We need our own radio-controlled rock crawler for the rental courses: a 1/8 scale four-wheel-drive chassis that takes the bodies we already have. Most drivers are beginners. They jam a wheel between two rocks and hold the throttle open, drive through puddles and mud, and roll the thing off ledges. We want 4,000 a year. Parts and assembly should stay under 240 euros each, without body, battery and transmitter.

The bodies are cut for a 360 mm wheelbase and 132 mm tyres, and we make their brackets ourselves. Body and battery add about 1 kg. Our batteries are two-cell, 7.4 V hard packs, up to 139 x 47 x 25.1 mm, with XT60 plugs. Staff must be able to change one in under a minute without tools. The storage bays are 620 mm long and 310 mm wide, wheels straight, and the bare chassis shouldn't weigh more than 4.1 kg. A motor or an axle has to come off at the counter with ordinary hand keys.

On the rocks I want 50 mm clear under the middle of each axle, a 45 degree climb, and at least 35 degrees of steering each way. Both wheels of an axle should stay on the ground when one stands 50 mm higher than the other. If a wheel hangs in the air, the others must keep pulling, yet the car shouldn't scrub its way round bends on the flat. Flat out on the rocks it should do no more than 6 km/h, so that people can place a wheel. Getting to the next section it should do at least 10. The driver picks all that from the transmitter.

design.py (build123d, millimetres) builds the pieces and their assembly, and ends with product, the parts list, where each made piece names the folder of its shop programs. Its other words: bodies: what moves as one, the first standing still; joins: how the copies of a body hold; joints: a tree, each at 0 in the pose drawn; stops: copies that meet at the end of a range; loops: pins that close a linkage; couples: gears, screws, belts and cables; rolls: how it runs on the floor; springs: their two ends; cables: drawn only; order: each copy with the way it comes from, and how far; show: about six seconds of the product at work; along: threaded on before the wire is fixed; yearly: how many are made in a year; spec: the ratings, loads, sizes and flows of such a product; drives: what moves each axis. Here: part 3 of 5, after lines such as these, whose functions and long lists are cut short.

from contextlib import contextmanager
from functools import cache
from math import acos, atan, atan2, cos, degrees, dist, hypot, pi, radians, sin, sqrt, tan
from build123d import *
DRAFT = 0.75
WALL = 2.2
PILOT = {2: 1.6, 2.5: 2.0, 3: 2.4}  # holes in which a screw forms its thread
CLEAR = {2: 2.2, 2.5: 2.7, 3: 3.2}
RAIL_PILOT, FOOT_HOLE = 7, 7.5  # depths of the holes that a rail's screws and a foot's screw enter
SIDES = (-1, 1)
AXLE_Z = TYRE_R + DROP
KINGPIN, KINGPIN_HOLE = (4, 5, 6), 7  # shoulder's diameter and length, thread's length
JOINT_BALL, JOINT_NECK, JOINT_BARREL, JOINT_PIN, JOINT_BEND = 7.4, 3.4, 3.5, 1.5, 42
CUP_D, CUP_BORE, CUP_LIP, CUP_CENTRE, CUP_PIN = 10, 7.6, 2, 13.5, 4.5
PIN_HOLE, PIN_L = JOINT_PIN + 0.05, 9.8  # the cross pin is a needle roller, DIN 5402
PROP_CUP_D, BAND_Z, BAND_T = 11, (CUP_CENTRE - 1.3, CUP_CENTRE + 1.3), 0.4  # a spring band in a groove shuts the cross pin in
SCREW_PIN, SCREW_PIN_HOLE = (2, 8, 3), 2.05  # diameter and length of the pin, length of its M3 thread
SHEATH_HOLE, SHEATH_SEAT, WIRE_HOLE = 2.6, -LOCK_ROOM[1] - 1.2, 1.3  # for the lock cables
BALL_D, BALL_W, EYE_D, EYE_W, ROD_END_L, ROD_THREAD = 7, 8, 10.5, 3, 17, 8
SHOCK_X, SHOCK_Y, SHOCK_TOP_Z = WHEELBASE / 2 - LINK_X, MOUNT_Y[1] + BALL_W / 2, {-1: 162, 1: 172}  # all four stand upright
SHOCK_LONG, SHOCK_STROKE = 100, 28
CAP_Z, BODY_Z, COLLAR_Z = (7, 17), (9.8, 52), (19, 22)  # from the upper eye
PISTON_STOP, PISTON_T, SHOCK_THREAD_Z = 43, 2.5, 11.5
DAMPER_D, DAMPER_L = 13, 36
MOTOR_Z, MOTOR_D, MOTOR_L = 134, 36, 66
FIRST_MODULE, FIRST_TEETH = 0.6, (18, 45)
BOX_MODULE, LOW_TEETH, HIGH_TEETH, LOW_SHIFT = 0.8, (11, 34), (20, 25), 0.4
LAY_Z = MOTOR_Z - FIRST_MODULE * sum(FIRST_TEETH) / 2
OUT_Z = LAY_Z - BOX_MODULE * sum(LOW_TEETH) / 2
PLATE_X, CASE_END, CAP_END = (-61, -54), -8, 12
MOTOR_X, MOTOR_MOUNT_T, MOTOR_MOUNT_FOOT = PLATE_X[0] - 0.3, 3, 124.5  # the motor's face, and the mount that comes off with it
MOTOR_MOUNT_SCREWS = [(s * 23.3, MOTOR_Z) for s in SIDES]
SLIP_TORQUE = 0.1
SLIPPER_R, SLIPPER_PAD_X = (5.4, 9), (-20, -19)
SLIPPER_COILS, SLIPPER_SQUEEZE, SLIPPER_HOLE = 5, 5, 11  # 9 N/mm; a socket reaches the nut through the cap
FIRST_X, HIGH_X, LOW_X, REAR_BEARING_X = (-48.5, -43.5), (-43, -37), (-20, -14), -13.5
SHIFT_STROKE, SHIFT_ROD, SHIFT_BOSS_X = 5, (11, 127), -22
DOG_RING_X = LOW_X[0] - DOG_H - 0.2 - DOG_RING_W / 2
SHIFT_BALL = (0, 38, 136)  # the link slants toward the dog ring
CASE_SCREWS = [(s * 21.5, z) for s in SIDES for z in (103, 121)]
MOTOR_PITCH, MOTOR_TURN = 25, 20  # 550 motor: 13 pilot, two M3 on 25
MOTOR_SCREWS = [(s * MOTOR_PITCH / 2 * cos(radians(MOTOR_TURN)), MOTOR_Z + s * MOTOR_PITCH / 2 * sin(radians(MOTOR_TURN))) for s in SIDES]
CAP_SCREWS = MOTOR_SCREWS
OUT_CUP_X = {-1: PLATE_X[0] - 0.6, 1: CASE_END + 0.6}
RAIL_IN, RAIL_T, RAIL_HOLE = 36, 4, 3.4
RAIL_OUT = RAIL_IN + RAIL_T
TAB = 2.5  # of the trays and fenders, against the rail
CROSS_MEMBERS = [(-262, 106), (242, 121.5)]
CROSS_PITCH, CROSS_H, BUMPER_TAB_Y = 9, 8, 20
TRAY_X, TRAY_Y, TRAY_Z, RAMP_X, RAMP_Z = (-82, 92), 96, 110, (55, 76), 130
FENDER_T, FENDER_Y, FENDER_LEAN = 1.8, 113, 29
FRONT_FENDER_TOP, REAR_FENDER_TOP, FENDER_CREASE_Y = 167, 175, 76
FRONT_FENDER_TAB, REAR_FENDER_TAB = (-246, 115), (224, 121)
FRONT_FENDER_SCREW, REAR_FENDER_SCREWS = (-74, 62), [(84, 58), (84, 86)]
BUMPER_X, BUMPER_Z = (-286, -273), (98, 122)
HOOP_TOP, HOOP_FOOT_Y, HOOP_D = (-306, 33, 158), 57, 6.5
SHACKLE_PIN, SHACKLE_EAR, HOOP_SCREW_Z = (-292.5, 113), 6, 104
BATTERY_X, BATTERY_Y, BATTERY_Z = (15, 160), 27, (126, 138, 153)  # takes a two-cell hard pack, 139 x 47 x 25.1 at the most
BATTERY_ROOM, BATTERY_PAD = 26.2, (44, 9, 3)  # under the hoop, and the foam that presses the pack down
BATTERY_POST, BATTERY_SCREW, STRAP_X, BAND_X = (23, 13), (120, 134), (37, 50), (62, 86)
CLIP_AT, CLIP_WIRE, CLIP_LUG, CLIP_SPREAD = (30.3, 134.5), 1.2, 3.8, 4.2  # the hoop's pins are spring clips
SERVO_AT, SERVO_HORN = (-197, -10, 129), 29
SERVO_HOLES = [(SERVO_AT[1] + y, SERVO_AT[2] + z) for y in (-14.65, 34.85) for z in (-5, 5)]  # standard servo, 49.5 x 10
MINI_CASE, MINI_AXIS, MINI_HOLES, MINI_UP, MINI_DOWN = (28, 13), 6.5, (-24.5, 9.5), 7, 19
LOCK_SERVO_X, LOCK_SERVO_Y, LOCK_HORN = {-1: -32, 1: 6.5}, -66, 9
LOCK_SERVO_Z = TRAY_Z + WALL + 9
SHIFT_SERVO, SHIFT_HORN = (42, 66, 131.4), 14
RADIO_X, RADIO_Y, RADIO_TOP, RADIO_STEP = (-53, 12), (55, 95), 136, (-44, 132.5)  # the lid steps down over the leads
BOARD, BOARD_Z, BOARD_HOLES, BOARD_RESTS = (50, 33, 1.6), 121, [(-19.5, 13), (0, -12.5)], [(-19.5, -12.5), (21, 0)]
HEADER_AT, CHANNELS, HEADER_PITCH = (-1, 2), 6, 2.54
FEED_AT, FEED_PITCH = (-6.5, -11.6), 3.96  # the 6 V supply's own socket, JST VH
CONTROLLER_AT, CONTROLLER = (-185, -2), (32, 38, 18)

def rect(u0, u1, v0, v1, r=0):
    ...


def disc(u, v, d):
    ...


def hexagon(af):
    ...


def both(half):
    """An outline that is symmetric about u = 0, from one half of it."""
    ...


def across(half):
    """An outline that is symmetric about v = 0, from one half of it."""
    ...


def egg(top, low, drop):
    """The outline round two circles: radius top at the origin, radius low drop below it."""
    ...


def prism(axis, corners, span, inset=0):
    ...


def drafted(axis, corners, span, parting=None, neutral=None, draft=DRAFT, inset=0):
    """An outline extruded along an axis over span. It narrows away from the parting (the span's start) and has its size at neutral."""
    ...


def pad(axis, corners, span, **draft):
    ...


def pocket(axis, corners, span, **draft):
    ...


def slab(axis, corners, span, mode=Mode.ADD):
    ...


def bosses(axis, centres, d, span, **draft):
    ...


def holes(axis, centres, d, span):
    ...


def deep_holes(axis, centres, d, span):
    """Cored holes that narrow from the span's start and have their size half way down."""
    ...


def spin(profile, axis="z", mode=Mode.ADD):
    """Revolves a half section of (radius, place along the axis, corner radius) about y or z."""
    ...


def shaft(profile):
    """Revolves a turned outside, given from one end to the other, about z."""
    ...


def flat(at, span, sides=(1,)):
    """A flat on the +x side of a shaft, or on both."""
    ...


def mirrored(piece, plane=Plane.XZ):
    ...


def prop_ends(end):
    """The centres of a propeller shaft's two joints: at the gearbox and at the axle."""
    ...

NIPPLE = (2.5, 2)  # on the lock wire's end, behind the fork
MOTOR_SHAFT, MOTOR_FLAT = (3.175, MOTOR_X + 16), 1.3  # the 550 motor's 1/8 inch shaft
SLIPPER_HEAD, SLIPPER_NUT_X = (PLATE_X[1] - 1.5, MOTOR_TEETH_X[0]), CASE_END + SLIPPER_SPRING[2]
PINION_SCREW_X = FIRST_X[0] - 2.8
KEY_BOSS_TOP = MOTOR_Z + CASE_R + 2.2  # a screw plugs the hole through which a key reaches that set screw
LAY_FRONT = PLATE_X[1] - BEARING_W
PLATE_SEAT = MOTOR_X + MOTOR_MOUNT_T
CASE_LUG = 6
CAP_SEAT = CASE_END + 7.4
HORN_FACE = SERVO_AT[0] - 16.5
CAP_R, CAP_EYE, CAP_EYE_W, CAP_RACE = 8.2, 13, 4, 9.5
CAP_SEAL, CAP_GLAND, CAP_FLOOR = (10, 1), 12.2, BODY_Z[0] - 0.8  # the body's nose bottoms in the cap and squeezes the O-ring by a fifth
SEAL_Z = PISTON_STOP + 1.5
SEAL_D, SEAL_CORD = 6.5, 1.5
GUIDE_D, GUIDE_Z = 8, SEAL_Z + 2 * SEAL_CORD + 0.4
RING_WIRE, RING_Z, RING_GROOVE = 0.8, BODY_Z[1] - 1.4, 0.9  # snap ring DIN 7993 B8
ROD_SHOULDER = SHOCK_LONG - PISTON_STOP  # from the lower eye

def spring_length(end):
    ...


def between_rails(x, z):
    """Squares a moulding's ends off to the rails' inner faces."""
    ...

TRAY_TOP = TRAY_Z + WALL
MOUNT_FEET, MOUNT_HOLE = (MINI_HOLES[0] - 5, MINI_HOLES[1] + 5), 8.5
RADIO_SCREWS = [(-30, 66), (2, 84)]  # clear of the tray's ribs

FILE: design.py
# ---- inner fenders, drawn for the right side

FRONT_ARCH = [(-274, 90), (-249, 151, 22), (-219, FRONT_FENDER_TOP, 40), (-143, FRONT_FENDER_TOP, 7), (-117, 143, 14), (-107.5, 123, 12), (-98, TRAY_Z, 7), (-20, TRAY_Z), (-20, 90)]
FRONT_HEM = [(-330, 122), (-166, 122), (-158, 134), (-127, 134), (-112, TRAY_Z - FENDER_T), (-10, TRAY_Z - FENDER_T)]
FRONT_PLAN = [(-268, 30), (-268, 84, 8), (-243, 104, 30), (-212, FENDER_Y, 40), (-122, FENDER_Y, 10), (-108, 104, 6), (-79, 104, 3), (-79, 76, 3), (-68, 72, 3), (-68, 30)]
REAR_ARCH = [(30, 90), (30, RAMP_Z + FENDER_T), (92, RAMP_Z + FENDER_T, 8), (109, 144, 25), (137, REAR_FENDER_TOP, 32), (206, REAR_FENDER_TOP, 35), (235, 160, 16), (266, 90)]
REAR_HEM = [(20, RAMP_Z), (TRAY_X[1] + 2, RAMP_Z), (108, 125), (320, 125)]
REAR_PLAN = [(78, 30), (78, 104, 7), (102, 111, 30), (140, FENDER_Y, 60), (206, FENDER_Y, 30), (231, 102, 10), (250, 64, 6), (250, 30)]


def wheel_well(arch, top, inset=0):
    """The arch, closed by the leaning inner wall, with a round crease between them."""
    lean = tan(radians(FENDER_LEAN))
    wall = [(FENDER_CREASE_Y + 20 * lean, top + 20), (FENDER_CREASE_Y - (top - 80) * lean, 80), (170, 80), (170, top + 20)]
    well = prism("y", arch, (0, 160), inset) & prism("x", wall, (-340, 340), inset)
    inner = well.faces().sort_by(Axis.Y)[0]
    return well.fillet(4.5 - inset, [e for e in inner.edges() if e.center().Z > 100 and (e.tangent_at().Y < 0.4 or e.geom_type != GeomType.LINE or abs(e.tangent_at().X) > 0.1)])


def under_fender(arch, hem, top):
    """All that lies inside and below a fender."""
    return wheel_well(arch, top, FENDER_T) + prism("y", [*hem, (hem[-1][0], 60), (hem[0][0], 60)], (-20, 160))


def shock_slot(end, top):
    x = end * SHOCK_X
    pocket("z", rect(x - 12, x + 12, 20, FENDER_CREASE_Y - 4.5, 5), (top + 1, 110), neutral=110)


def fender(arch, hem, plan, top, tab, end):
    """The shell, with a ribbed shelf that reaches in to the rail."""
    (x, z), low = tab, hem[0][1] if end < 0 else hem[-1][1]
    add(wheel_well(arch, top))
    pad("z", rect(x - 8, x + 8, RAIL_OUT, 58), (low, low + 2))
    for s in SIDES:
        rib = drafted("z", [(x + s * 7.6, RAIL_OUT + 0.5), (x + s * 5.6, RAIL_OUT + 0.5), (x + s * 0.4, 64), (x + s * 2.4, 64)], (low, low + 21))
        add(rib & prism("x", [(RAIL_OUT, low + 1), (70, low + 1), (70, low + 20), (62, low + 20)], (-300, 300)))
    add(under_fender(arch, hem, top), mode=Mode.SUBTRACT)
    pad("z", rect(x - 8, x + 8, RAIL_OUT, RAIL_OUT + TAB), (low, z - 4.5), neutral=z)
    add(drafted("z", plan, (100, 180), neutral=top - 16), mode=Mode.INTERSECT)
    shock_slot(end, top)
    holes("y", [tab], CLEAR[3], (RAIL_OUT - 1, RAIL_OUT + 3))


@cache
def make_right_front_fender():
    with BuildPart() as shell:
        fender(FRONT_ARCH, FRONT_HEM, FRONT_PLAN, FRONT_FENDER_TOP, FRONT_FENDER_TAB, -1)
        bosses("z", [FRONT_FENDER_SCREW], 6.4, (TRAY_Z - FENDER_T, TRAY_Z - 8))
        holes("z", [FRONT_FENDER_SCREW], PILOT[3], (TRAY_Z - 8, TRAY_Z))
    return shell.part


@cache
def make_right_rear_fender():
    with BuildPart() as shell:
        fender(REAR_ARCH, REAR_HEM, REAR_PLAN, REAR_FENDER_TOP, REAR_FENDER_TAB, 1)
        holes("z", REAR_FENDER_SCREWS, CLEAR[3], (RAMP_Z - 1, RAMP_Z + 3))
    return shell.part


@cache
def make_left_front_fender():
    return mirrored(make_right_front_fender())


@cache
def make_left_rear_fender():
    return mirrored(make_right_rear_fender())


# ---- bumper

BUMPER_WALL, WING_LEAN, BUMPER_MIDDLE = 2.6, 16, 83
BUMPER_FRONT = across([(-200, 142), (-276.5, 118.5, 12), (BUMPER_X[0] + 2, BUMPER_MIDDLE - 4)])
BUMPER_BACK = across([(-190, 170), (-242.5, 170), (-242, 119, 2), (-256, 108, 10), (-267, 89, 15), (BUMPER_X[1], 60, 30)])
WING_TIP = [(-248.5, 124), (-259.5, 105), (-259.5, 60), (-190, 60), (-190, 124)]  # cut back to clear the tyres at full bump
BUMPER_FACE = both([(140, BUMPER_Z[1]), (140, 110.5), (BUMPER_MIDDLE + 3, 103), (BUMPER_MIDDLE - 4, BUMPER_Z[0], 4)])
WING_PANEL = [(86, 118.5), (111, 118.5), (111, 110), (86, 106.5)]
BUMPER_TAB = CROSS_MEMBERS[0][1] - CROSS_H / 2
BUMPER_TAB_TOP = BUMPER_TAB + CROSS_H + 3  # two pairs of tabs fork the cross member


def behind_bumper():
    """All that lies behind the bumper's open back."""
    return prism("z", BUMPER_BACK, (60, 160)) + prism("y", WING_TIP, (-170, 170))


def bumper_body(inset=0):
    """A square middle between two wings that lean back toward the ground, or the room inside them."""
    (face, _), (low, top) = BUMPER_X, BUMPER_Z
    wings = drafted("z", BUMPER_FRONT, (top + 1, low - 1), draft=WING_LEAN, inset=inset)
    middle = drafted("x", rect(-BUMPER_MIDDLE, BUMPER_MIDDLE, 80, 140), (face + inset, face + 16), parting=face + 16, inset=inset)
    return (wings + middle) & drafted("x", BUMPER_FACE, (-230, face - 1), neutral=face + 8, inset=inset)


@cache
def make_bumper():
    (face, back), (low, top) = BUMPER_X, BUMPER_Z
    with BuildPart() as bumper:
        add(bumper_body() - behind_bumper())
        add(bumper_body(BUMPER_WALL), mode=Mode.SUBTRACT)
        pad("x", rect(-35, 35, low + 1, 117), (face + 1, face + 5.4), parting=face + 1)
        for s in SIDES:
            pad("x", rect(s * HOOP_FOOT_Y - 3, s * HOOP_FOOT_Y + 3, low + 1, HOOP_SCREW_Z + 3, 1), (face + 1, face + 9))
            pad("x", rect(s * BUMPER_TAB_Y - 6, s * BUMPER_TAB_Y + 6, low + 1, BUMPER_TAB - 0.08), (face + 1, CROSS_MEMBERS[0][0] + 5), neutral=CROSS_MEMBERS[0][0])
            pad("x", rect(s * BUMPER_TAB_Y - 6, s * BUMPER_TAB_Y + 6, BUMPER_TAB + CROSS_H + 0.12, BUMPER_TAB_TOP), (face + 1, CROSS_MEMBERS[0][0] + 5), neutral=CROSS_MEMBERS[0][0])
            pad("x", rect(s * 44 - 0.8, s * 44 + 0.8, low + 1, top - 1), (face + 1, back - 1))
            holes("x", [(s * HOOP_FOOT_Y, HOOP_SCREW_Z)], PILOT[3], (face - 1, face + 9))
            holes("z", [(CROSS_MEMBERS[0][0], s * BUMPER_TAB_Y)], CLEAR[3], (low - 1, BUMPER_TAB_TOP + 1))
        pocket("x", rect(-32, 32, 103, 115, 1.5), (face - 0.1, face + 3), draft=15)
        for s in SIDES:  # a shallow panel in each wing
            add(drafted("x", [(s * y, z, 1) for y, z in WING_PANEL], (face - 1, face + 18), draft=2) - bumper_body(1), mode=Mode.SUBTRACT)
    return bumper.part


HOOP_TAB = 2.5
HOOP_FOOT = (BUMPER_X[0] - HOOP_TAB / 2, BUMPER_Z[1] + 1)


def hoop_corners(s):
    """The foot and the top of a leg, and the two ends of its stay."""
    foot, corner = Vector(HOOP_FOOT[0], s * HOOP_FOOT_Y, HOOP_FOOT[1]), Vector(HOOP_TOP[0], s * HOOP_TOP[1], HOOP_TOP[2])
    return foot, corner, foot + (corner - foot) * 0.55, Vector(HOOP_FOOT[0] + 1, s * 80, BUMPER_Z[1] - 1)


@cache
def make_bumper_hoop():
    face = BUMPER_X[0]
    with BuildPart() as hoop:
        with BuildLine() as path:
            FilletPolyline(*hoop_corners(-1)[:2], *hoop_corners(1)[1::-1], radius=9)
        with BuildSketch(Plane(path.line @ 0, z_dir=path.line % 0)):
            Circle(HOOP_D / 2)
        sweep(path=path.line)
        for s in SIDES:
            foot, _, knee, toe = hoop_corners(s)
            add(Solid.make_sphere(HOOP_D / 2 + 0.15, Plane(foot)))
            add(Solid.make_cylinder(2.3, (toe - knee).length, Plane(knee, z_dir=toe - knee)))
            pad("x", [(s * 49, 99, 2), (s * 76, 99, 2), (s * 83, BUMPER_Z[1] + 1, 1), (s * 49, BUMPER_Z[1] + 3, 1)], (face, face - HOOP_TAB))
            lug = drafted("x", rect(s * HOOP_FOOT_Y - 2, s * HOOP_FOOT_Y + 2, 100, 125), (face - 1, face - 12), neutral=SHACKLE_PIN[0])
            add(lug & prism("y", [(face - 1, SHACKLE_PIN[1] - 3.4), (SHACKLE_PIN[0] - 3, SHACKLE_PIN[1] - 3, 2.9), (SHACKLE_PIN[0] - 3, SHACKLE_PIN[1] + 3, 2.9), (face - 1, SHACKLE_PIN[1] + 3.4)], (-90, 90)))
            holes("y", [SHACKLE_PIN], CLEAR[2], (s * (HOOP_FOOT_Y - 3), s * (HOOP_FOOT_Y + 3)))
            holes("x", [(s * HOOP_FOOT_Y, HOOP_SCREW_Z)], CLEAR[3], (face - 3, face))
        slab("y", rect(face, face + 10, 90, BUMPER_Z[1]), (-100, 100), Mode.SUBTRACT)
    return hoop.part


@cache
def make_shackle():
    with BuildPart() as shackle:
        pad("x", [(-2, 2.6), (-SHACKLE_EAR, 2.6), (-SHACKLE_EAR, -3, 2), (-7.2, -8, 5), (-5, -15, 4), (5, -15, 4), (7.2, -8, 5), (SHACKLE_EAR, -3, 2), (SHACKLE_EAR, 2.6), (2, 2.6), (2, -4, 2), (4, -8.5, 2.5), (2.8, -12, 2), (-2.8, -12, 2), (-4, -8.5, 2.5), (-2, -4, 2)], (-2.1, 2.1), parting=0)
        holes("y", [(0, 0)], CLEAR[2], (0, SHACKLE_EAR))
        holes("y", [(0, 0)], PILOT[2], (-SHACKLE_EAR, 0))
    return shackle.part


# ---- battery tray

BATTERY_FLOOR = BATTERY_Z[0] + WALL
HOOP_SEAT = BATTERY_FLOOR + 0.8
CLIP_HOLES, CLIP_HOLE = [(s * CLIP_AT[0], CLIP_AT[1]) for s in SIDES], CLIP_WIRE + 0.3
LUGS_X = [(STRAP_X[0] - 0.2 - CLIP_LUG, STRAP_X[0] - 0.2), (STRAP_X[1] + 0.2, STRAP_X[1] + 0.2 + CLIP_LUG)]
BAND_LOOP = BATTERY_Z[1] - 2.5  # its underside

@cache
def make_battery_tray():
    (front, back), (low, rim, top), y = BATTERY_X, BATTERY_Z, BATTERY_Y
    with BuildPart() as tray:
        pad("z", rect(front, back, -y, y, 4), (low, top))
        pocket("z", rect(front + 2, back - 2, 2 - y, y - 2, 2), (top, BATTERY_FLOOR), neutral=BATTERY_FLOOR + 8)
        slab("y", [(front - 1, rim), (back - 9, rim), (back - 8, top + 1), (front - 1, top + 1)], (-40, 40), Mode.SUBTRACT)
        for s in SIDES:
            pad("z", rect(STRAP_X[0] - 1, STRAP_X[1] + 1, s * (y - 1), s * (CLIP_AT[0] + 2)), (low, HOOP_SEAT))
            for lug in LUGS_X:
                pad("z", rect(*lug, s * (y - 1), s * (CLIP_AT[0] + CLIP_SPREAD)), (low, rim), neutral=CLIP_AT[1])
            pad("z", rect(*BAND_X, s * (y - 1.6), s * (y + 4.6), 0.6), (BAND_LOOP, rim))  # a loop for a hook-and-loop band
            pocket("z", rect(BAND_X[0] + 2, BAND_X[1] - 2, s * (y + 0.2), s * (y + 2.6)), (rim, BAND_LOOP))
            x, z = BATTERY_SCREW
            pad("z", rect(x - 3.2, x + 3.2, *sorted((s * (y - 1), s * (RAIL_IN + 1)))), (low, rim))
            pocket("z", rect(x - 1.2, x + 1.2, *sorted((s * (y + 0.5), s * (RAIL_IN - 2))), 0.4), (low, z - 3))
            holes("y", [BATTERY_SCREW], PILOT[3], (s * (RAIL_IN - RAIL_PILOT), s * (RAIL_IN + 1)))
            add(Solid.make_cone(CLEAR[3] / 2, 3.4, 1.8, Plane((BATTERY_POST[0], s * BATTERY_POST[1], BATTERY_FLOOR - 1.8))), mode=Mode.SUBTRACT)
        between_rails((0, 170), (100, 160))
        pocket("z", rect(front - 1, front + 3, -16, 16), (rim, BATTERY_FLOOR), draft=3)  # the way to the slipper's nut
        holes("z", [(BATTERY_POST[0], s * BATTERY_POST[1]) for s in SIDES], CLEAR[3], (low, HOOP_SEAT))
        holes("x", CLIP_HOLES, CLIP_HOLE, (LUGS_X[0][0] - 1, LUGS_X[1][1] + 1))
    return tray.part


HOOP_INSIDE = (BATTERY_Y + 0.3, BATTERY_FLOOR + BATTERY_ROOM, 4)


def hoop_arch(half, top, r):
    """An arch over the battery, with draft on its legs."""
    return prism("x", both([(half - (top - HOOP_SEAT) * tan(radians(DRAFT)), top, r), (half, HOOP_SEAT)]), (0, 100))


def hoop_width():
    """The hoop narrows upward, as the halves of its mould shut on these faces."""
    return drafted("z", rect(*STRAP_X, -40, 40), (HOOP_SEAT, HOOP_INSIDE[1] + 5), draft=3)


@cache
def make_battery_hoop():
    """Two clips hold it, so that it lifts off without a tool to change the battery."""
    y, top, _ = HOOP_INSIDE
    with BuildPart() as hoop:
        add(hoop_arch(y + 4.9, top + 4.2, 8.6) & hoop_width())
        add(drafted("z", rect(STRAP_X[0] + 3.8, STRAP_X[1] - 3.8, -40, 40), (top + 5, BATTERY_Z[1] + 2)) - hoop_arch(y + 2.8, top + 2.6, 6.6), mode=Mode.SUBTRACT)
        add(hoop_arch(*HOOP_INSIDE), mode=Mode.SUBTRACT)
        holes("x", CLIP_HOLES, CLIP_HOLE, STRAP_X)
    return hoop.part


@cache
def make_battery_pad():
    length, width, thick = BATTERY_PAD
    with BuildPart() as foam:
        slab("z", rect(-length / 2, length / 2, -width / 2, width / 2, 1), (0, thick))
    return foam.part


# ---- servo mounts and receiver box

LOCK_CABLE_Y, LOCK_CABLE_Z = LOCK_SERVO_Y + MINI_UP + 12, LOCK_SERVO_Z + LOCK_HORN
MOUNT_T, SHEATH_STOP = 6, MINI_HOLES[0] - 5


@cache
def make_front_servo_mount():
    """About the servo's output: a portal over the servo, and an arm that stops the cable's sheath."""
    left, right, low, z = MINI_HOLES[0] - 8, MINI_HOLES[1] + 8, TRAY_TOP - LOCK_SERVO_Z, MINI_CASE[1] / 2 + 0.3
    window = (MINI_AXIS - MINI_CASE[0] - 0.3, MINI_AXIS + 0.3)
    with BuildPart() as mount:
        pad("y", [(left, low), (window[0], low), (window[0], z), (window[1], z), (window[1], low), (right, low), (right, -1), (right - 4.5, 1, 1), (right - 4.5, z + 2.6, 1.5), (left, z + 2.6, 1.5)], (0, MOUNT_T))
        reach = LOCK_CABLE_Y - LOCK_SERVO_Y
        arm = drafted("y", rect(SHEATH_STOP - 2.2, SHEATH_STOP + 2.2, z - 1.5, LOCK_HORN + 3.4, 0.8), (0, reach + 4))
        add(arm)
        holes("x", [(reach, LOCK_HORN)], SHEATH_HOLE, (SHEATH_STOP - 3, SHEATH_STOP + 1))
        holes("x", [(reach, LOCK_HORN)], WIRE_HOLE, (SHEATH_STOP - 3, SHEATH_STOP + 3))
        holes("y", [(x, 0) for x in MINI_HOLES], PILOT[2], (0, MOUNT_T))
        holes("z", [(x, MOUNT_T / 2) for x in MOUNT_FEET], PILOT[3], (low, low + MOUNT_HOLE))
    return mount.part


@cache
def make_rear_servo_mount():
    return mirrored(make_front_servo_mount(), Plane.YZ)


RADIO_MID, RADIO_WALL = ((RADIO_STEP[0] + RADIO_X[1]) / 2, sum(RADIO_Y) / 2), 1.8  # the board's middle
GASKET_T, GASKET_SKIRT, LID_FACE = 1.5, (1, 2), RADIO_TOP - 7
RADIO_RIM = LID_FACE - 0.8 * GASKET_T  # the lid stops on the screws' bosses, with the gasket squeezed by a fifth
LID_SCREWS = [(RADIO_X[0] - 2.5, RADIO_Y[0] + 4), (RADIO_X[0] - 2.5, RADIO_Y[1] - 4), (RADIO_X[1] - 9, RADIO_Y[0] - 2.5), (RADIO_X[1] - 9, RADIO_Y[1] + 2.5)]
BOARD_POSTS, BOARD_PROPS = ([(RADIO_MID[0] + x, RADIO_MID[1] + y) for x, y in spots] for spots in (BOARD_HOLES, BOARD_RESTS))
CORE_D, FEED_D = 1, 1.8  # of the servo leads and of the 6 V supply's
LEAD_Y, LEAD_Z = [RADIO_MID[1] + HEADER_AT[1] + (k - (CHANNELS - 1) / 2) * HEADER_PITCH for k in range(CHANNELS)], LID_FACE - 1.5 * CORE_D
FEED_Y, FEED_Z = [RADIO_MID[1] + FEED_AT[1] + 1.5 + s * 1.6 for s in SIDES], LID_FACE - FEED_D / 2
NOTCH_Y, NOTCH_Z = (FEED_Y[0] - 2.4, LEAD_Y[-1] + 2.2), LID_FACE - 5


def radio_outline(inset=0, front=RADIO_X[0]):
    return rect(front + inset, RADIO_X[1] - inset, RADIO_Y[0] + inset, RADIO_Y[1] - inset, 4 - inset)


def lead_notch():
    return drafted("z", rect(RADIO_X[0] - 1.5, RADIO_X[0] + 3.3, *NOTCH_Y), (RADIO_RIM, NOTCH_Z), draft=3)


@cache
def make_lead_grommet():
    """The lid's gasket, with a skirt inside the box's wall and a comb that fills its notch. The leads fill the slits, which the lid presses shut."""
    top, (skirt, deep) = RADIO_RIM + GASKET_T, GASKET_SKIRT
    with BuildPart() as gasket:
        slab("z", radio_outline(), (RADIO_RIM, top))
        slab("z", radio_outline(RADIO_WALL + 0.03), (RADIO_RIM - deep, RADIO_RIM))
        add(lead_notch() & prism("z", radio_outline(), (NOTCH_Z, RADIO_RIM)))
        slab("z", radio_outline(RADIO_WALL + skirt), (NOTCH_Z, top), Mode.SUBTRACT)
        for places, d, cores in ((LEAD_Y, CORE_D, 3), (FEED_Y, FEED_D, 1)):
            for y in places:
                slab("x", rect(y - 0.45 * d, y + 0.45 * d, LID_FACE - cores * d, top + 2, 0.4 * d), (RADIO_X[0] - 1, RADIO_X[0] + 4), Mode.SUBTRACT)
    return gasket.part


@cache
def make_receiver_box():
    floor = TRAY_TOP + RADIO_WALL
    with BuildPart() as box:
        pad("z", radio_outline(), (RADIO_RIM, TRAY_TOP))
        bosses("z", LID_SCREWS, 6.4, (RADIO_RIM, TRAY_TOP))
        bosses("z", LID_SCREWS, 4.6, (RADIO_RIM, LID_FACE))
        pocket("z", radio_outline(RADIO_WALL), (RADIO_RIM, floor))
        bosses("z", BOARD_POSTS, 4.6, (floor, BOARD_Z))
        bosses("z", BOARD_PROPS, 2.4, (floor, BOARD_Z))
        deep_holes("z", BOARD_POSTS, PILOT[2], (BOARD_Z, floor))
        bosses("z", RADIO_SCREWS, 6, (floor, BOARD_Z - 1))
        deep_holes("z", RADIO_SCREWS, PILOT[3], (TRAY_TOP, BOARD_Z - 2.3))  # blind, so that the floor stays tight
        deep_holes("z", LID_SCREWS, PILOT[2], (LID_FACE, LID_FACE - 7))
        add([drafted("z", disc(u, v, 3.4), (TRAY_TOP, LID_FACE - 8.5)) for u, v in LID_SCREWS], mode=Mode.SUBTRACT)
        add(lead_notch(), mode=Mode.SUBTRACT)
    return box.part


@cache
def make_receiver_lid():
    step, low = RADIO_STEP
    with BuildPart() as lid:
        pad("z", radio_outline(0.4, step), (LID_FACE, RADIO_TOP), draft=4)
        fillet(lid.edges().group_by(Axis.Z)[-1], 1.5)
        pad("z", radio_outline(), (LID_FACE, low))
        bosses("z", LID_SCREWS, 6.4, (LID_FACE, LID_FACE + 2.5))
        pocket("z", radio_outline(RADIO_WALL + 0.4), (LID_FACE, low - RADIO_WALL))
        pocket("z", radio_outline(RADIO_WALL + 0.6, step), (LID_FACE, RADIO_TOP - RADIO_WALL), draft=4)
        for x in (RADIO_X[0] + 6, RADIO_X[1] - 14):  # four lugs find the inside of the gasket
            for y, s in zip(RADIO_Y, SIDES[::-1]):
                inner = y + s * (RADIO_WALL + GASKET_SKIRT[0] + 0.1)
                slab("x", [(y + s, LID_FACE + 2), (y + s, LID_FACE + 0.4), (inner, LID_FACE + 0.4), (inner, LID_FACE - 1), (inner + s * 0.6, LID_FACE - 2), (inner + s * 1.3, LID_FACE - 2),
                           (inner + s * 1.4, low - 1 if x < step else RADIO_TOP - 1), (y + s * 2, low - 1 if x < step else RADIO_TOP - 1)], (x - 0.7, x + 0.7))
        holes("z", LID_SCREWS, CLEAR[2], (LID_FACE, RADIO_TOP))
    return lid.part


@cache
def make_receiver_board():
    with BuildPart() as board:
        with BuildSketch():
            Rectangle(*BOARD[:2])
            with Locations(*BOARD_HOLES):
                Circle(1.1, mode=Mode.SUBTRACT)
            with Locations(FEED_AT):
                with GridLocations(0, FEED_PITCH, 1, 2):
                    Circle(0.85, mode=Mode.SUBTRACT)
        extrude(amount=BOARD[2])
    return board.part


# ================================================================ bought pieces

HEADS = {("button", 3): (5.7, 1.65, 2), ("cap", 2): (3.8, 2, 1.5), ("cap", 2.5): (4.5, 2.5, 2), ("cap", 3): (5.5, 3, 2.5), ("countersunk", 3): (6.7, 1.85, 2)}  # across, high, key
COARSE = {2: 0.4, 2.5: 0.45, 3: 0.5, 4: 0.7}


@cache
def make_screw(head, d, length):
    wide, high, key = HEADS[head, d]
    r, tip = d / 2, [(0.38 * d, -length), (d / 2, 0.12 * d - length)]
    top = {"button": [(r, 0), (wide / 2, 0), (wide / 2, 0.3), (1.9, high, 1.6), (key * 0.6, high)], "cap": [(r, 0), (wide / 2, 0), (wide / 2, 0.9 * high), (0.46 * wide, high)], "countersunk": [(r, -high), (wide / 2, 0)]}[head]
    with BuildPart() as screw:
        shaft([*tip, *top])
        slab("z", hexagon(key), (top[-1][1] - 0.6 * high, top[-1][1]), Mode.SUBTRACT)
    return screw.part


@cache
def make_set_screw():
    with BuildPart() as screw:
        shaft([(1.15, -3), (1.5, -2.64), (1.5, 0)])
        slab("z", hexagon(1.5), (-1.2, 0), Mode.SUBTRACT)
    return screw.part


@cache
def make_kingpin():
    d, shoulder, thread = KINGPIN
    with BuildPart() as screw:
        shaft([(1.15, -thread), (1.5, 0.4 - thread), (1.5, 0), (d / 2, 0), (d / 2, shoulder), (3.5, shoulder), (3.5, shoulder + 1.7), (3.2, shoulder + 2)])
        slab("z", hexagon(2), (shoulder + 0.5, shoulder + 2), Mode.SUBTRACT)
    return screw.part


@cache
def make_nut(d, af, high, collar=0):
    with BuildPart() as nut:
        slab("z", hexagon(af), (0, high))
        if collar:
            shaft([(0.47 * af, high), (0.47 * af, high + collar / 2), (0.4 * af, high + collar)])
        holes("z", [(0, 0)], d, (0, high + collar))
    return nut.part


@cache
def make_dowel(d, length):
    with BuildPart() as pin:
        shaft([(0.4 * d, 0), (d / 2, 0.1 * d), (d / 2, length - 0.1 * d), (0.4 * d, length)])
    return pin.part


@cache
def make_cross_pin():
    with BuildPart() as pin:
        shaft([(JOINT_PIN / 2 - 0.15, -PIN_L / 2), (JOINT_PIN / 2, 0.15 - PIN_L / 2), (JOINT_PIN / 2, PIN_L / 2 - 0.15), (JOINT_PIN / 2 - 0.15, PIN_L / 2)])
    return pin.part


@cache
def make_pin_band():
    """Its gap lies on +x, square to the cross pin."""
    with BuildPart() as band:
        spin(rect(CUP_D / 2, CUP_D / 2 + BAND_T, BAND_Z[0] + 0.1, BAND_Z[1] - 0.1))
        slab("z", rect(0, CUP_D, -0.5, 0.5), BAND_Z, Mode.SUBTRACT)
    return band.part


@cache
def make_screw_pin():
    d, length, thread = SCREW_PIN
    with BuildPart() as screw:
        shaft([(0.35 * d, -thread - length), (d / 2, 0.3 - thread - length), (d / 2, -thread), (1.5, -thread), (1.5, 0)])
        slab("z", hexagon(1.5), (-1.5, 0), Mode.SUBTRACT)
    return screw.part


@cache
def make_ring(bore, outer, thick):
    with BuildPart() as ring:
        spin(rect(bore / 2, outer / 2, 0, thick))
    return ring.part


@cache
def make_cap_plug():
    """Its flange lies on z = 0."""
    r = SLIPPER_HOLE / 2
    with BuildPart() as plug:
        spin([(0, -0.3), (r - 1.3, -0.3), (r - 1.3, -3), (r, -3), (r + 0.4, -2.1), (r, -2.1), (r, 0), (r + 1.2, 0), (r + 1.2, 0.5), (r, 1.1), (0, 1.1)])
    return plug.part


@cache
def make_motor_plug():
    """It is pushed on a motor's tag, which enters at z = 0."""
    with BuildPart() as plug:
        slab("z", rect(-3.4, 3.4, -1.9, 1.9, 1), (0, -RECEPTACLE_L))
        slab("z", rect(-TAG[0] / 2, TAG[0] / 2, -TAG[1] / 2, TAG[1] / 2), (0, -6), Mode.SUBTRACT)
    return plug.part


@cache
def make_inner_ring(size):
    r = size[0] / 2
    with BuildPart() as ring:
        spin(rect(r, r + 0.7, 0, size[2]))
    return ring.part


@cache
def make_outer_ring(size):
    shield, r, w = size[0] / 2 + 0.75, size[1] / 2, size[2]
    with BuildPart() as ring:
        spin([(shield, 0.3), (r - 0.7, 0.3), (r - 0.7, 0), (r, 0), (r, w), (r - 0.7, w), (r - 0.7, w - 0.3), (shield, w - 0.3)])
    return ring.part


@cache
def make_o_ring(bore, cord):
    with BuildPart() as ring:
        Torus((bore + cord) / 2, cord / 2)
    return ring.part


@cache
def make_snap_ring():
    with BuildPart() as ring:
        Torus(GUIDE_D / 2, RING_WIRE / 2, major_angle=316)
    return ring.part


@cache
def make_body_clip():
    """The straight leg lies on the x axis; the other springs over a lug at the origin, and is drawn 0.4 into it."""
    with BuildPart() as clip:
        with BuildLine() as wire:
            FilletPolyline((20.5, 0), (-11, 0), (-11, 6.4), (-5.6, 6.4), (-3, CLIP_SPREAD + 0.2), (2.4, CLIP_SPREAD + 0.2), (4.6, 2.3), (7.6, 4.9), radius=2.4)
        with BuildSketch(Plane(wire.line @ 0, z_dir=wire.line % 0)):
            Circle(CLIP_WIRE / 2)
        sweep(path=wire.line)
    return clip.part


@cache
def make_pivot_ball():
    with BuildPart() as ball:
        Sphere(BALL_D / 2)
        Cylinder(2.2, BALL_W)
        holes("z", [(0, 0)], 3.05, (-BALL_W, BALL_W))
    return ball.part


@cache
def make_rod_end():
    with BuildPart() as end:
        slab("x", disc(0, 0, EYE_D), (-EYE_W / 2, EYE_W / 2))
        shaft([(1.4, 4), (3.2, 7.5), (3.5, ROD_END_L)])
        Sphere(BALL_D / 2 + 0.03, rotation=(0, 90, 0), mode=Mode.SUBTRACT)
        holes("z", [(0, 0)], 4, (ROD_END_L - ROD_THREAD - 1, ROD_END_L))
    return end.part


@cache
def make_ball_race():
    with BuildPart() as race:
        Cylinder(CAP_RACE / 2 - 0.015, CAP_EYE_W - 1)
        Sphere(BALL_D / 2 + 0.03, mode=Mode.SUBTRACT)
    return race.part


@cache
def make_damper():
    r = DAMPER_D / 2
    with BuildPart() as damper:
        shaft([(r - 0.6, 6), (r - 0.6, DAMPER_L - 3), (3.5, DAMPER_L - 2), (3.5, DAMPER_L), (2, DAMPER_L), (2, DAMPER_L + ROD_THREAD - 0.5), (1.5, DAMPER_L + ROD_THREAD)])
        holes("z", [(0, 0)], 4, (6, ROD_THREAD + 1))
    return damper.part


@cache
def make_damper_collar():
    r = DAMPER_D / 2
    with BuildPart() as collar:
        shaft([(3.5, 0), (r - 1, 0.5), (r, 1.5), (r, 6)])
        holes("z", [(0, 0)], 4, (0, 6))
    return collar.part


MOTOR_TAG, TAG, RECEPTACLE_L = 12, (4.8, 0.5), 12


@cache
def make_motor():
    r, back = MOTOR_D / 2, -MOTOR_L
    with BuildPart() as motor:
        shaft([(5, back - 3), (5, back), (r, back, 1.5), (r, back + 14), (r + 0.8, back + 14), (r + 0.8, -3), (r, -3), (r, 0, 1), (6.5, 0), (6.5, 4.5)])
        for angle in (45, 135, 225, 315):
            add(prism("x", rect(-3, 3, back + 6, back + 11.5, 1.5), (r - 2.5, r + 2)).rotate(Axis.Z, angle), mode=Mode.SUBTRACT)  # cooling windows
        holes("y", [(0, -12)], 3, (r - 1, r + 2))
        holes("y", [(0, -12)], 3, (1 - r, -r - 2))
        for s in SIDES:
            slab("z", rect(-TAG[0] / 2, TAG[0] / 2, s * MOTOR_TAG - TAG[1] / 2, s * MOTOR_TAG + TAG[1] / 2), (back - 6, back))
        holes("z", [(0, s * MOTOR_PITCH / 2) for s in SIDES], 3, (-4, 0))
        holes("z", [(0, 0)], MOTOR_SHAFT[0] + 0.05, (-6, 5))
    return motor.part


@cache
def make_motor_shaft():
    r, end = MOTOR_SHAFT[0] / 2, MOTOR_SHAFT[1] - MOTOR_X
    with BuildPart() as rotor:
        shaft([(r, -5.9), (r, end - 0.2), (r - 0.2, end)])
        flat(MOTOR_FLAT, (5, end))
    return rotor.part


def servo_case(case, axis, up, down, ear, screws, hole):
    """The ears' underside lies on z = 0 and the output on the z axis; the longer end is at -x."""
    (length, width), reach = case, screws[-1][0] + hole / 2 + 0.4
    with BuildPart() as servo:
        slab("z", rect(axis - length, axis, -width / 2, width / 2, 1), (-down, up))
        for z in (-2, 4 - down):
            add(prism("z", rect(-50, 50, -20, 20), (z, z + 0.3)) - prism("z", rect(axis - length + 0.3, axis - 0.3, 0.3 - width / 2, width / 2 - 0.3, 0.7), (z, z + 0.3)), mode=Mode.SUBTRACT)
        slab("z", rect(2 * axis - length - reach, reach, -width / 2, width / 2, 1.5), (0, ear))
        slab("z", disc(0, 0, 0.65 * width), (up, up + 1))
        holes("z", screws, hole, (0, ear))
        holes("z", [(0, 0)], 6.1, (up - 2, up + 1))
    return servo.part


def servo_output(up, horn, reach, tip):
    """Output shaft with its horn along +x; horn: the span of its thickness."""
    with BuildPart() as output:
        slab("z", disc(0, 0, 6), (up - 1.9, horn[0]))
        add(prism("z", egg(4.6, tip, reach), horn).rotate(Axis.Z, 90))
    return output.part


SERVO_EAR, MINI_EAR = 2.5, 2
STEER_HORN_Z = (SERVO_AT[0] - HORN_FACE - 4, SERVO_AT[0] - HORN_FACE)
SHIFT_HORN_Z = (SHIFT_BALL[2] + BALL_W / 2 - SHIFT_SERVO[2], SHIFT_BALL[2] + BALL_W / 2 - SHIFT_SERVO[2] + 4)
SAVER_L = 14
CLAMP_WIRE, CLAMP_STUD = 2, 2.6  # the wire's height over the horn, and the length of the stud's thread
CLAMP_EYE, CLAMP_PIVOT, CLAMP_PLAY = 5, 3, 0.1  # the eye swivels on the stud's shoulder, so that the barrel keeps in line with the wire
LOCK_HORN_Z = (MINI_UP + 1.2, LOCK_CABLE_Y - LOCK_SERVO_Y - MOUNT_T - CLAMP_WIRE)


@cache
def make_steering_servo():
    return servo_case((40.4, 20), 10.1, 10, 26.7, SERVO_EAR, [(SERVO_AT[1] - y, z - SERVO_AT[2]) for y, z in SERVO_HOLES[::-1]], 4.4)


@cache
def make_mini_servo():
    return servo_case(MINI_CASE, MINI_AXIS, MINI_UP, MINI_DOWN, MINI_EAR, [(x, 0) for x in MINI_HOLES], 2.2)


@cache
def make_steering_horn():
    with BuildPart() as horn:
        add(servo_output(10, STEER_HORN_Z, SERVO_HORN, 3.4))
        holes("z", [(SERVO_HORN, 0)], 3, STEER_HORN_Z)
    return horn.part


@cache
def make_shift_horn():
    top = SHIFT_HORN_Z[1]
    with BuildPart() as horn:
        add(servo_output(MINI_UP, SHIFT_HORN_Z, SHIFT_HORN, 3.2))
        shaft([(4.6, top), (4.6, top + 1), (2.2, top + 1), (2.2, top + 3.5), (3.2, top + 3.5), (3.2, top + 5.5)])  # the saver's spring and nut
        holes("z", [(SHIFT_HORN, 0)], 3, SHIFT_HORN_Z)
    return horn.part


@cache
def make_lock_horn():
    with BuildPart() as horn:
        add(servo_output(MINI_UP, LOCK_HORN_Z, LOCK_HORN, 2.6))
        holes("z", [(LOCK_HORN, 0)], 2, LOCK_HORN_Z)
    return horn.part


@cache
def make_wire_clamp():
    eye = (CLAMP_PLAY, 2 * CLAMP_WIRE - CLAMP_PLAY)
    with BuildPart() as clamp:
        slab("z", disc(0, 0, CLAMP_EYE), eye)
        slab("y", disc(0, CLAMP_WIRE, 3.2), (0, SAVER_L))  # the barrel round the saver's spring
        holes("y", [(0, CLAMP_WIRE)], WIRE_HOLE, (CLAMP_EYE / 2, SAVER_L))
        holes("z", [(0, 0)], CLAMP_PIVOT, eye)
    return clamp.part


@cache
def make_clamp_stud():
    r, head = (CLAMP_PIVOT - CLAMP_PLAY) / 2, 2 * CLAMP_WIRE
    with BuildPart() as stud:
        shaft([(0.8, -CLAMP_STUD), (1, 0.2 - CLAMP_STUD), (1, 0), (r, 0), (r, head), (2.2, head), (2.2, head + 1.7), (1.9, head + 2)])
        slab("z", hexagon(1.5), (head + 0.8, head + 2), Mode.SUBTRACT)
    return stud.part


@cache
def make_wire_nipple():
    with BuildPart() as nipple:
        spin(rect(0.4, NIPPLE[0] / 2, 0, NIPPLE[1]))
    return nipple.part


@cache
def make_controller():
    length, width, high = CONTROLLER
    with BuildPart() as case:
        slab("z", rect(-length / 2, length / 2, -width / 2, width / 2, 2), (0, high))
        slab("z", rect(1.5 - length / 2, length / 2 - 1.5, 1.5 - width / 2, width / 2 - 1.5, 1), (high - 1.5, high), Mode.SUBTRACT)
        add(prism("z", rect(-30, 30, -30, 30), (11, 11.4)) - prism("z", rect(0.4 - length / 2, length / 2 - 0.4, 0.4 - width / 2, width / 2 - 0.4, 1.6), (11, 11.4)), mode=Mode.SUBTRACT)
        for y in (-11, 9, 14):  # the jumpers' windows
            slab("z", rect(-length / 2, 2 - length / 2, y - 1.5, y + 1.5), (high - 4, high), Mode.SUBTRACT)
    return case.part


@cache
def make_heat_sink():
    with BuildPart() as sink:
        slab("z", rect(-12.5, 12.5, -12.5, 12.5), (0, 2.5))
        with BuildSketch(Plane.XY.offset(2.5)):
            with GridLocations(3.8, 4.45, 7, 6):
                Rectangle(2.2, 2.75)
        extrude(amount=5)
    return sink.part


@cache
def make_switch():
    with BuildPart() as switch:
        slab("z", rect(-5.5, 5.5, -10, 10, 1.5), (0, 8))
        slab("z", rect(-2.5, 2.5, -5, 5, 1), (7, 8), Mode.SUBTRACT)
        slab("z", rect(-2, 2, -4.5, 0, 0.8), (7, 11))
    return switch.part


PLUG_L, HEADER_BAR = 14, (-9.6, -4)
FEED_FACE, FEED_PLUG_L, FEED_H = -3, 13.4, 8.5


@cache
def make_header():
    """Angled, three rows high, with a keyed shroud. The pins point to -x."""
    half, high = CHANNELS * HEADER_PITCH / 2, 3 * HEADER_PITCH
    with BuildPart() as header:
        slab("z", rect(HEADER_BAR[0] - 4, 0.8, -half - 0.8, half + 0.8), (0, high + 1.6))
        slab("z", rect(HEADER_BAR[0] - 4, HEADER_BAR[0], -half, half), (0.8, high + 0.8), Mode.SUBTRACT)
        for k in range(CHANNELS):
            y = (k + 0.5) * HEADER_PITCH - half
            slab("z", rect(HEADER_BAR[0] - 4, HEADER_BAR[0], y - 0.4, y + 0.4), (high, high + 1.6), Mode.SUBTRACT)
    return header.part


@cache
def make_servo_plug():
    with BuildPart() as plug:
        slab("z", rect(-PLUG_L, 0, 0.02 - HEADER_PITCH / 2, HEADER_PITCH / 2 - 0.02), (0, 3 * HEADER_PITCH))
        slab("z", rect(-8, 0, -0.35, 0.35), (0, 3 * HEADER_PITCH + 0.7))
    return plug.part


@cache
def make_feed_socket():
    """Angled; its two posts point to -x."""
    with BuildPart() as socket:
        slab("z", rect(FEED_FACE, 2, -FEED_PITCH, FEED_PITCH), (0, FEED_H))
        for s in SIDES:
            slab("x", rect(s * FEED_PITCH / 2 - 0.57, s * FEED_PITCH / 2 + 0.57, 3.93, 5.07), (FEED_FACE, FEED_FACE - 7))
    return socket.part


@cache
def make_feed_plug():
    with BuildPart() as plug:
        slab("z", rect(FEED_FACE - FEED_PLUG_L, FEED_FACE, -FEED_PITCH, FEED_PITCH, 0.5), (0.5, FEED_H))
        for s in SIDES:
            slab("x", rect(s * FEED_PITCH / 2 - 0.57, s * FEED_PITCH / 2 + 0.57, 3.93, 5.07), (FEED_FACE, FEED_FACE - 8), Mode.SUBTRACT)
    return plug.part


@cache
def make_battery_plug():
    with BuildPart() as plug:
        slab("x", [(-7.8, 0), (5.3, 0), (7.8, 2.4), (7.8, 5.7), (5.3, 8.1), (-7.8, 8.1)], (0, 16))
        slab("x", [(-6.9, 0.8), (5, 0.8), (6.9, 2.7), (6.9, 5.4), (5, 7.3), (-6.9, 7.3)], (8, 16), Mode.SUBTRACT)
        add([prism("x", disc(s * 3.6, 4.05, 3.5), (8, 15)) for s in SIDES])
    return plug.part


# ================================================================ assembly

X, Y, Z = Vector(1, 0, 0), Vector(0, 1, 0), Vector(0, 0, 1)
END, SIDE = {-1: "front", 1: "rear"}, {-1: "left", 1: "right"}
SHOCKS = [f"{END[end]} {SIDE[s]} shock" for end in SIDES for s in SIDES]
OUTWARD = Rot(-90, 0, 0)  # lays a piece's z along y

places, bodies, order = {}, {"frame": []}, []
joins, joints, loops, couples, stops, springs, drives, wheels = ([] for _ in range(8))
benches = [order]


def xyz(v):
    return [round(c, 4) for c in Vector(v)]


def along(origin, z_dir, x_dir=None):
    """A place with its z along z_dir and its x as near as can be to x_dir."""
    z_dir = Vector(z_dir).normalized()
    return Location(Plane(origin, x_dir=x_dir and x_dir - z_dir * x_dir.dot(z_dir), z_dir=z_dir))


def point(at, *p):
    return (at * Pos(*p)).position


def heading(at, way=Z):
    return point(at, way) - at.position


def copy(name, at, body="frame"):
    places.setdefault(name, []).append(at)
    bodies.setdefault(body, []).append(f"{name}-{len(places[name])}")
    return bodies[body][-1]


def step(copies, way, travel=30):
    benches[-1].append({"put": copies, "from": xyz(way.normalized()), "travel": travel} if benches[-1] else {"put": copies})
    return copies


def fit(name, at=Location(), body="frame", way=None, travel=30):
    """Adds a copy and the step that brings it in: from way, or else down its own z."""
    return step([copy(name, at, body)], way or heading(at), travel)[0]


@contextmanager
def group(name, way, travel):
    """What is fitted within is built aside, and then brought in as one: from a way, or by a list of moves from its place outward."""
    benches.append([])
    yield
    steps = benches.pop()
    benches[-1].append({"group": name, "steps": steps})
    benches[-1].append({"put": ["@" + name], **({"path": [xyz(move) for move in way]} if isinstance(way, list) else {"from": xyz(way.normalized()), "travel": travel})})


def screws(name, heads, way, body="frame", travel=30):
    return step([copy(name, along(head, way), body) for head in heads], way, travel)


def bolt(name, head, way, grip, body):
    screws(name, [head], way, body)
    screws("Lock nut M3", [head - way * grip], -way, body, 12)


def bearing(kind, at, housing, journal, way, travel=30):
    return step([copy(f"Bearing {kind} outer ring", at, housing), copy(f"Bearing {kind} inner ring", at, journal)], way, travel)


def joint(name, kind, on, at, axis, limits=None, moves=None, **more):
    joints.append({"name": name, "type": kind, "on": on, "moves": moves or name, "at": xyz(at), "axis": xyz(axis), **({"range": limits} if limits else {}), **more})


def couple(follows, drive, ratio, *between, **more):
    couples.append({"follows": follows, "drive": drive, "ratio": ratio, "between": list(between), **more})


# ---- links and shocks

BALL_TILT = 25


def rod_end(centre, inward, axis, body, holder):
    step([copy("Rod end", along(centre, inward, axis), body), copy("Pivot ball", along(centre, axis), holder)], -inward)


def link(name, body, ends, axes, holders, way, travel=40):
    """A rod with its two rod ends; the balls are bolted to the holders along axes."""
    line = (ends[1] - ends[0]).normalized()
    with group(body, way, travel):
        fit(name, along(ends[0] + line * ROD_END_L, line), body)
        if name == "Drag link":  # its damper is sprung, and gives under a knock or when a knuckle meets its stop; it is drawn rigid
            at = along(ends[1] - line * (ROD_END_L + DAMPER_L), line)
            step([copy("Steering damper", at, body), copy("Damper collar", at, body)], line)
        rod_end(ends[0], line, axes[0], body, holders[0])
        rod_end(ends[1], -line, axes[1], body, holders[1])
    joint(body, "ball", holders[0], ends[0], axes[0], [-BALL_TILT, BALL_TILT])
    loops.append({"between": [body, holders[1]], "at": xyz(ends[1]), "type": "ball"})


def shock(end, s):
    name, axle = f"{END[end]} {SIDE[s]} shock", f"{END[end]} axle"
    tube, rod = name + " body", name + " rod"
    top, low = along((end * SHOCK_X, s * SHOCK_Y, SHOCK_TOP_Z[end]), -Z, X), Pos(end * SHOCK_X, s * SHOCK_Y, AXLE_Z)
    length = SHOCK_TOP_Z[end] - AXLE_Z
    with group(name, Y * s + Z * 0.7, 40):
        body = fit("Shock body", top, tube)
        for k in (0.5, 1.5):
            fit("Rod seal", top * Pos(0, 0, SEAL_Z + 0.2 + k * SEAL_CORD), tube)
        fit("Rod guide", top, tube)
        ring = fit("Snap ring", top * Pos(0, 0, RING_Z), tube)
        fit("Spring collar", top, tube, travel=40)  # it is screwed along the body to set the ride height; it has no joint here
        with group(name + " piston", Z, 70):
            fit("Shock rod", low, rod)
            piston = fit("Piston", low * Pos(0, 0, ROD_SHOULDER), rod)
            fit("Nut M3", low * Pos(0, 0, ROD_SHOULDER + PISTON_T), rod)
        with group(name + " cap", Z, 20):
            cap = fit("Shock cap", top, tube)
            fit("Cap seal", top * Pos(0, 0, (CAP_FLOOR + BODY_Z[0]) / 2), tube)
            race, _ = step([copy("Ball race", top * OUTWARD, tube), copy("Shock ball", top * OUTWARD)], Y)
        spring = fit(f"{END[end].title()} spring", top * Pos(0, 0, COLLAR_Z[1]), tube, travel=60)
        seat = fit("Spring seat", low, rod, -Z)
        rod_end(low.position, Z, Y, rod, axle)
    screws("Forming screw M3x25", [top.position + Y * s * BALL_W / 2], Y * s)
    screws("Forming screw M3x14", [low.position + Y * s * BALL_W / 2], Y * s, axle)
    joins.extend([[ring, body, "snap"], [race, cap, "glue"]])  # the race with retaining compound
    travel = [round(length - SHOCK_LONG, 1), round(length - SHOCK_LONG + SHOCK_STROKE, 1)]
    joint(tube, "ball", "frame", top.position, Y, [-BALL_TILT, BALL_TILT])
    joint(name, "slide", tube, low.position, Z, travel, rod, lifted=True)  # uneven ground moves it
    if s < 0:
        joint(axle, "ball", rod, low.position, Y, [-BALL_TILT, BALL_TILT])
    else:
        loops.append({"between": [rod, axle], "at": xyz(low.position), "type": "ball"})
    stops.extend([{"joint": name, "at": travel[0], "between": [piston, body]}, {"joint": name, "at": travel[1], "between": [seat, body]}])
    springs.append({"copy": spring, "from": [tube, xyz(point(top, 0, 0, COLLAR_Z[1]))], "to": [rod, xyz(point(top, 0, 0, COLLAR_Z[1] + spring_length(end)))]})


# ---- drive line


def universal(name, at, body, barrel_body, cup_body, way):
    """Brings a ball-headed shaft with its barrel into a cup and slips the cross pin through. The ball lies at at, with the cup's pin along y."""
    with group(barrel_body, way, 30):
        fit(name, at, body)
        fit("Joint barrel", at * Rot(0, 90, 0), barrel_body)
    fit("Cross pin", along(at.position, heading(at, Y)), cup_body)


def cross_pin(first, second, at, axis, ends=SIDES):
    """A cup's pin closes the drive line's loop. One of its ends does so where bearings already centre both shafts."""
    loops.extend({"between": [first, second], "at": xyz(at + axis * s * JOINT_BARREL / 2), "axis": xyz(axis)} for s in ends)


def propeller_half(name, at, body, barrel_body, cup_at, cup_body):
    """Half a propeller shaft is joined to its cup on the bench; a screw pin holds the cup on its shaft."""
    with group(body, heading(cup_at), 30):
        cup = fit("Joint cup", cup_at, cup_body)
        universal(name, at, body, barrel_body, cup_body, heading(cup_at))
        joins.append([fit("Pin band", cup_at, cup_body, -heading(cup_at)), cup, "snap"])
    screws("Screw pin", [point(cup_at, 0, PROP_CUP_D / 2, CUP_PIN)], heading(cup_at, Y), cup_body)


MOTOR_AT = along((MOTOR_X, 0, MOTOR_Z), X, Z) * Rot(0, 0, MOTOR_TURN)

def gearbox():
    motor, lay, out = (along((0, 0, z), X, Z) for z in (MOTOR_Z, LAY_Z, OUT_Z))
    fit("Motor plate")
    with group("motor", -X, 30):
        fit("Motor mount", along((MOTOR_X, 0, 0), X, Y))
        can, rotor = step([copy("Motor", MOTOR_AT), copy("Motor shaft", motor * Pos(0, 0, MOTOR_X), "motor")], -X)
        screws("Countersunk screw M3x6", [(PLATE_SEAT - 0.1, *place) for place in MOTOR_SCREWS], X)
    screws("Cap screw M2.5x8", [(MOTOR_X, *place) for place in MOTOR_MOUNT_SCREWS], -X)
    bearing("MR105", lay * Pos(0, 0, LAY_FRONT), "frame", "layshaft", X)
    bearing("MR105", out * Pos(0, 0, LAY_FRONT), "frame", "output", X)
    with group("layshaft", X, 30):
        layshaft = fit("Layshaft", lay, "layshaft")
        high_pinion = fit("High pinion", lay, "layshaft", -X)
        spur = fit("Spur gear", lay, "layshaft", -X)
    with group("slipper", X, 30):
        fit("Slipper shaft", motor, "motor")
        pinion = fit("Motor pinion", motor, "motor", travel=70)
        with group("pressure plate", X, 40):
            plate = fit("Pressure plate", motor, "motor")
            lining = fit("Slipper lining", motor * Pos(0, 0, SLIPPER_PAD_X[0]), "motor", -X)
        fit("Slipper spring", motor * Pos(0, 0, CASE_END), "motor")
        fit("Washer M4", motor * Pos(0, 0, SLIPPER_NUT_X), "motor")
        fit("Lock nut M4", motor * Pos(0, 0, SLIPPER_NUT_X + 0.8), "motor")
    screws("Set screw M3x3", [(PINION_SCREW_X, 0, MOTOR_Z + MOTOR_FLAT + 3)], Z, "motor")
    high = fit("High gear", out, "high gear", -Z)
    fit("Output shaft", out, "output", travel=50)
    with group("selector", X, 50):
        fork = fit("Shift fork", body="shift")
        rod = fit("Dowel 3x60", along((PLATE_X[0] + SHIFT_STROKE + 0.2, *SHIFT_ROD), X), "shift", travel=70)
        ring = fit("Dog ring", out * Pos(0, 0, DOG_RING_X), "dog ring", -Z)
    low = fit("Low gear", out, "low gear")
    with group("gear case", X, 70):
        case = fit("Gear case")
        bearing("MR105", lay * Pos(0, 0, REAR_BEARING_X), "frame", "layshaft", -X, 50)
        bearing("MR105", out * Pos(0, 0, REAR_BEARING_X), "frame", "output", -X, 50)
        bearing("6700", motor * Pos(0, 0, REAR_BEARING_X), "frame", "motor", -X, 50)
    screws("Cap screw M2.5x12", [(PLATE_X[1] + CASE_LUG, *at) for at in CASE_SCREWS], X)
    arm = fit("Shift arm", body="shift", way=X)
    screws("Set screw M3x3", [(SHIFT_BALL[0], SHIFT_ROD[0], SHIFT_ROD[1] + 4.5)], Z, "shift")
    screws("Forming screw M3x8", [(PINION_SCREW_X, 0, KEY_BOSS_TOP)], Z)
    cap = fit("Gear cap", way=X)
    screws("Forming screw M3x14", [(CAP_SEAT, *at) for at in CAP_SCREWS], X)
    joins.extend([[fit("Cap plug", motor * Pos(0, 0, CAP_END)), cap, "snap"], [lining, plate, "glue"]])
    for end in SIDES:
        name, (near, far) = f"{END[end]} propeller", prop_ends(end)
        sleeve = along(near, near - far, Z)
        propeller_half(f"{END[end].title()} propeller sleeve", sleeve, name + " sleeve", name + " upper barrel", along((OUT_CUP_X[end], 0, OUT_Z), X * end, Z), "output")
        joint(name + " upper barrel", "hinge", "output", near, Y, [-JOINT_BEND, JOINT_BEND])
        joint(name + " sleeve", "hinge", name + " upper barrel", near, heading(sleeve, X), [-JOINT_BEND, JOINT_BEND])
    joins.append([rod, fork, "glue"])  # with retaining compound
    for name, at in (("motor", motor), ("layshaft", lay), ("low gear", out), ("high gear", out), ("output", out)):
        joint(name, "hinge", "frame", point(at, 0, 0, HIGH_X[0]), X)
    joint("shift", "slide", "frame", (DOG_RING_X, *SHIFT_ROD), X, [-SHIFT_STROKE, 0])
    joint("dog ring", "slide", "output", (DOG_RING_X, 0, OUT_Z), X, [-SHIFT_STROKE, 0])
    couple("low gear", "output", 1, low, ring)  # holds in low range; shifted, the dog ring ties the high gear instead and the low gear runs free
    couple("layshaft", "low gear", -LOW_TEETH[1] / LOW_TEETH[0], layshaft, low)
    couple("motor", "layshaft", -FIRST_TEETH[1] / FIRST_TEETH[0], pinion, spur)
    couple("high gear", "layshaft", -HIGH_TEETH[0] / HIGH_TEETH[1], high, high_pinion)
    couple("dog ring", "shift", 1, ring, fork)
    stops.extend([{"joint": "shift", "at": 0, "between": [fork, case]}, {"joint": "shift", "at": -SHIFT_STROKE, "between": [arm, case]}])
    slips = SLIP_TORQUE * FIRST_TEETH[1] / FIRST_TEETH[0] * LOW_TEETH[1] / LOW_TEETH[0]
    drives.append({"joint": "output", "by": [can, rotor], "rated": 0.35, "peak": round(slips, 2), "speed": 9300})  # in low range; the slipper gives before the motor stalls, and has no joint here
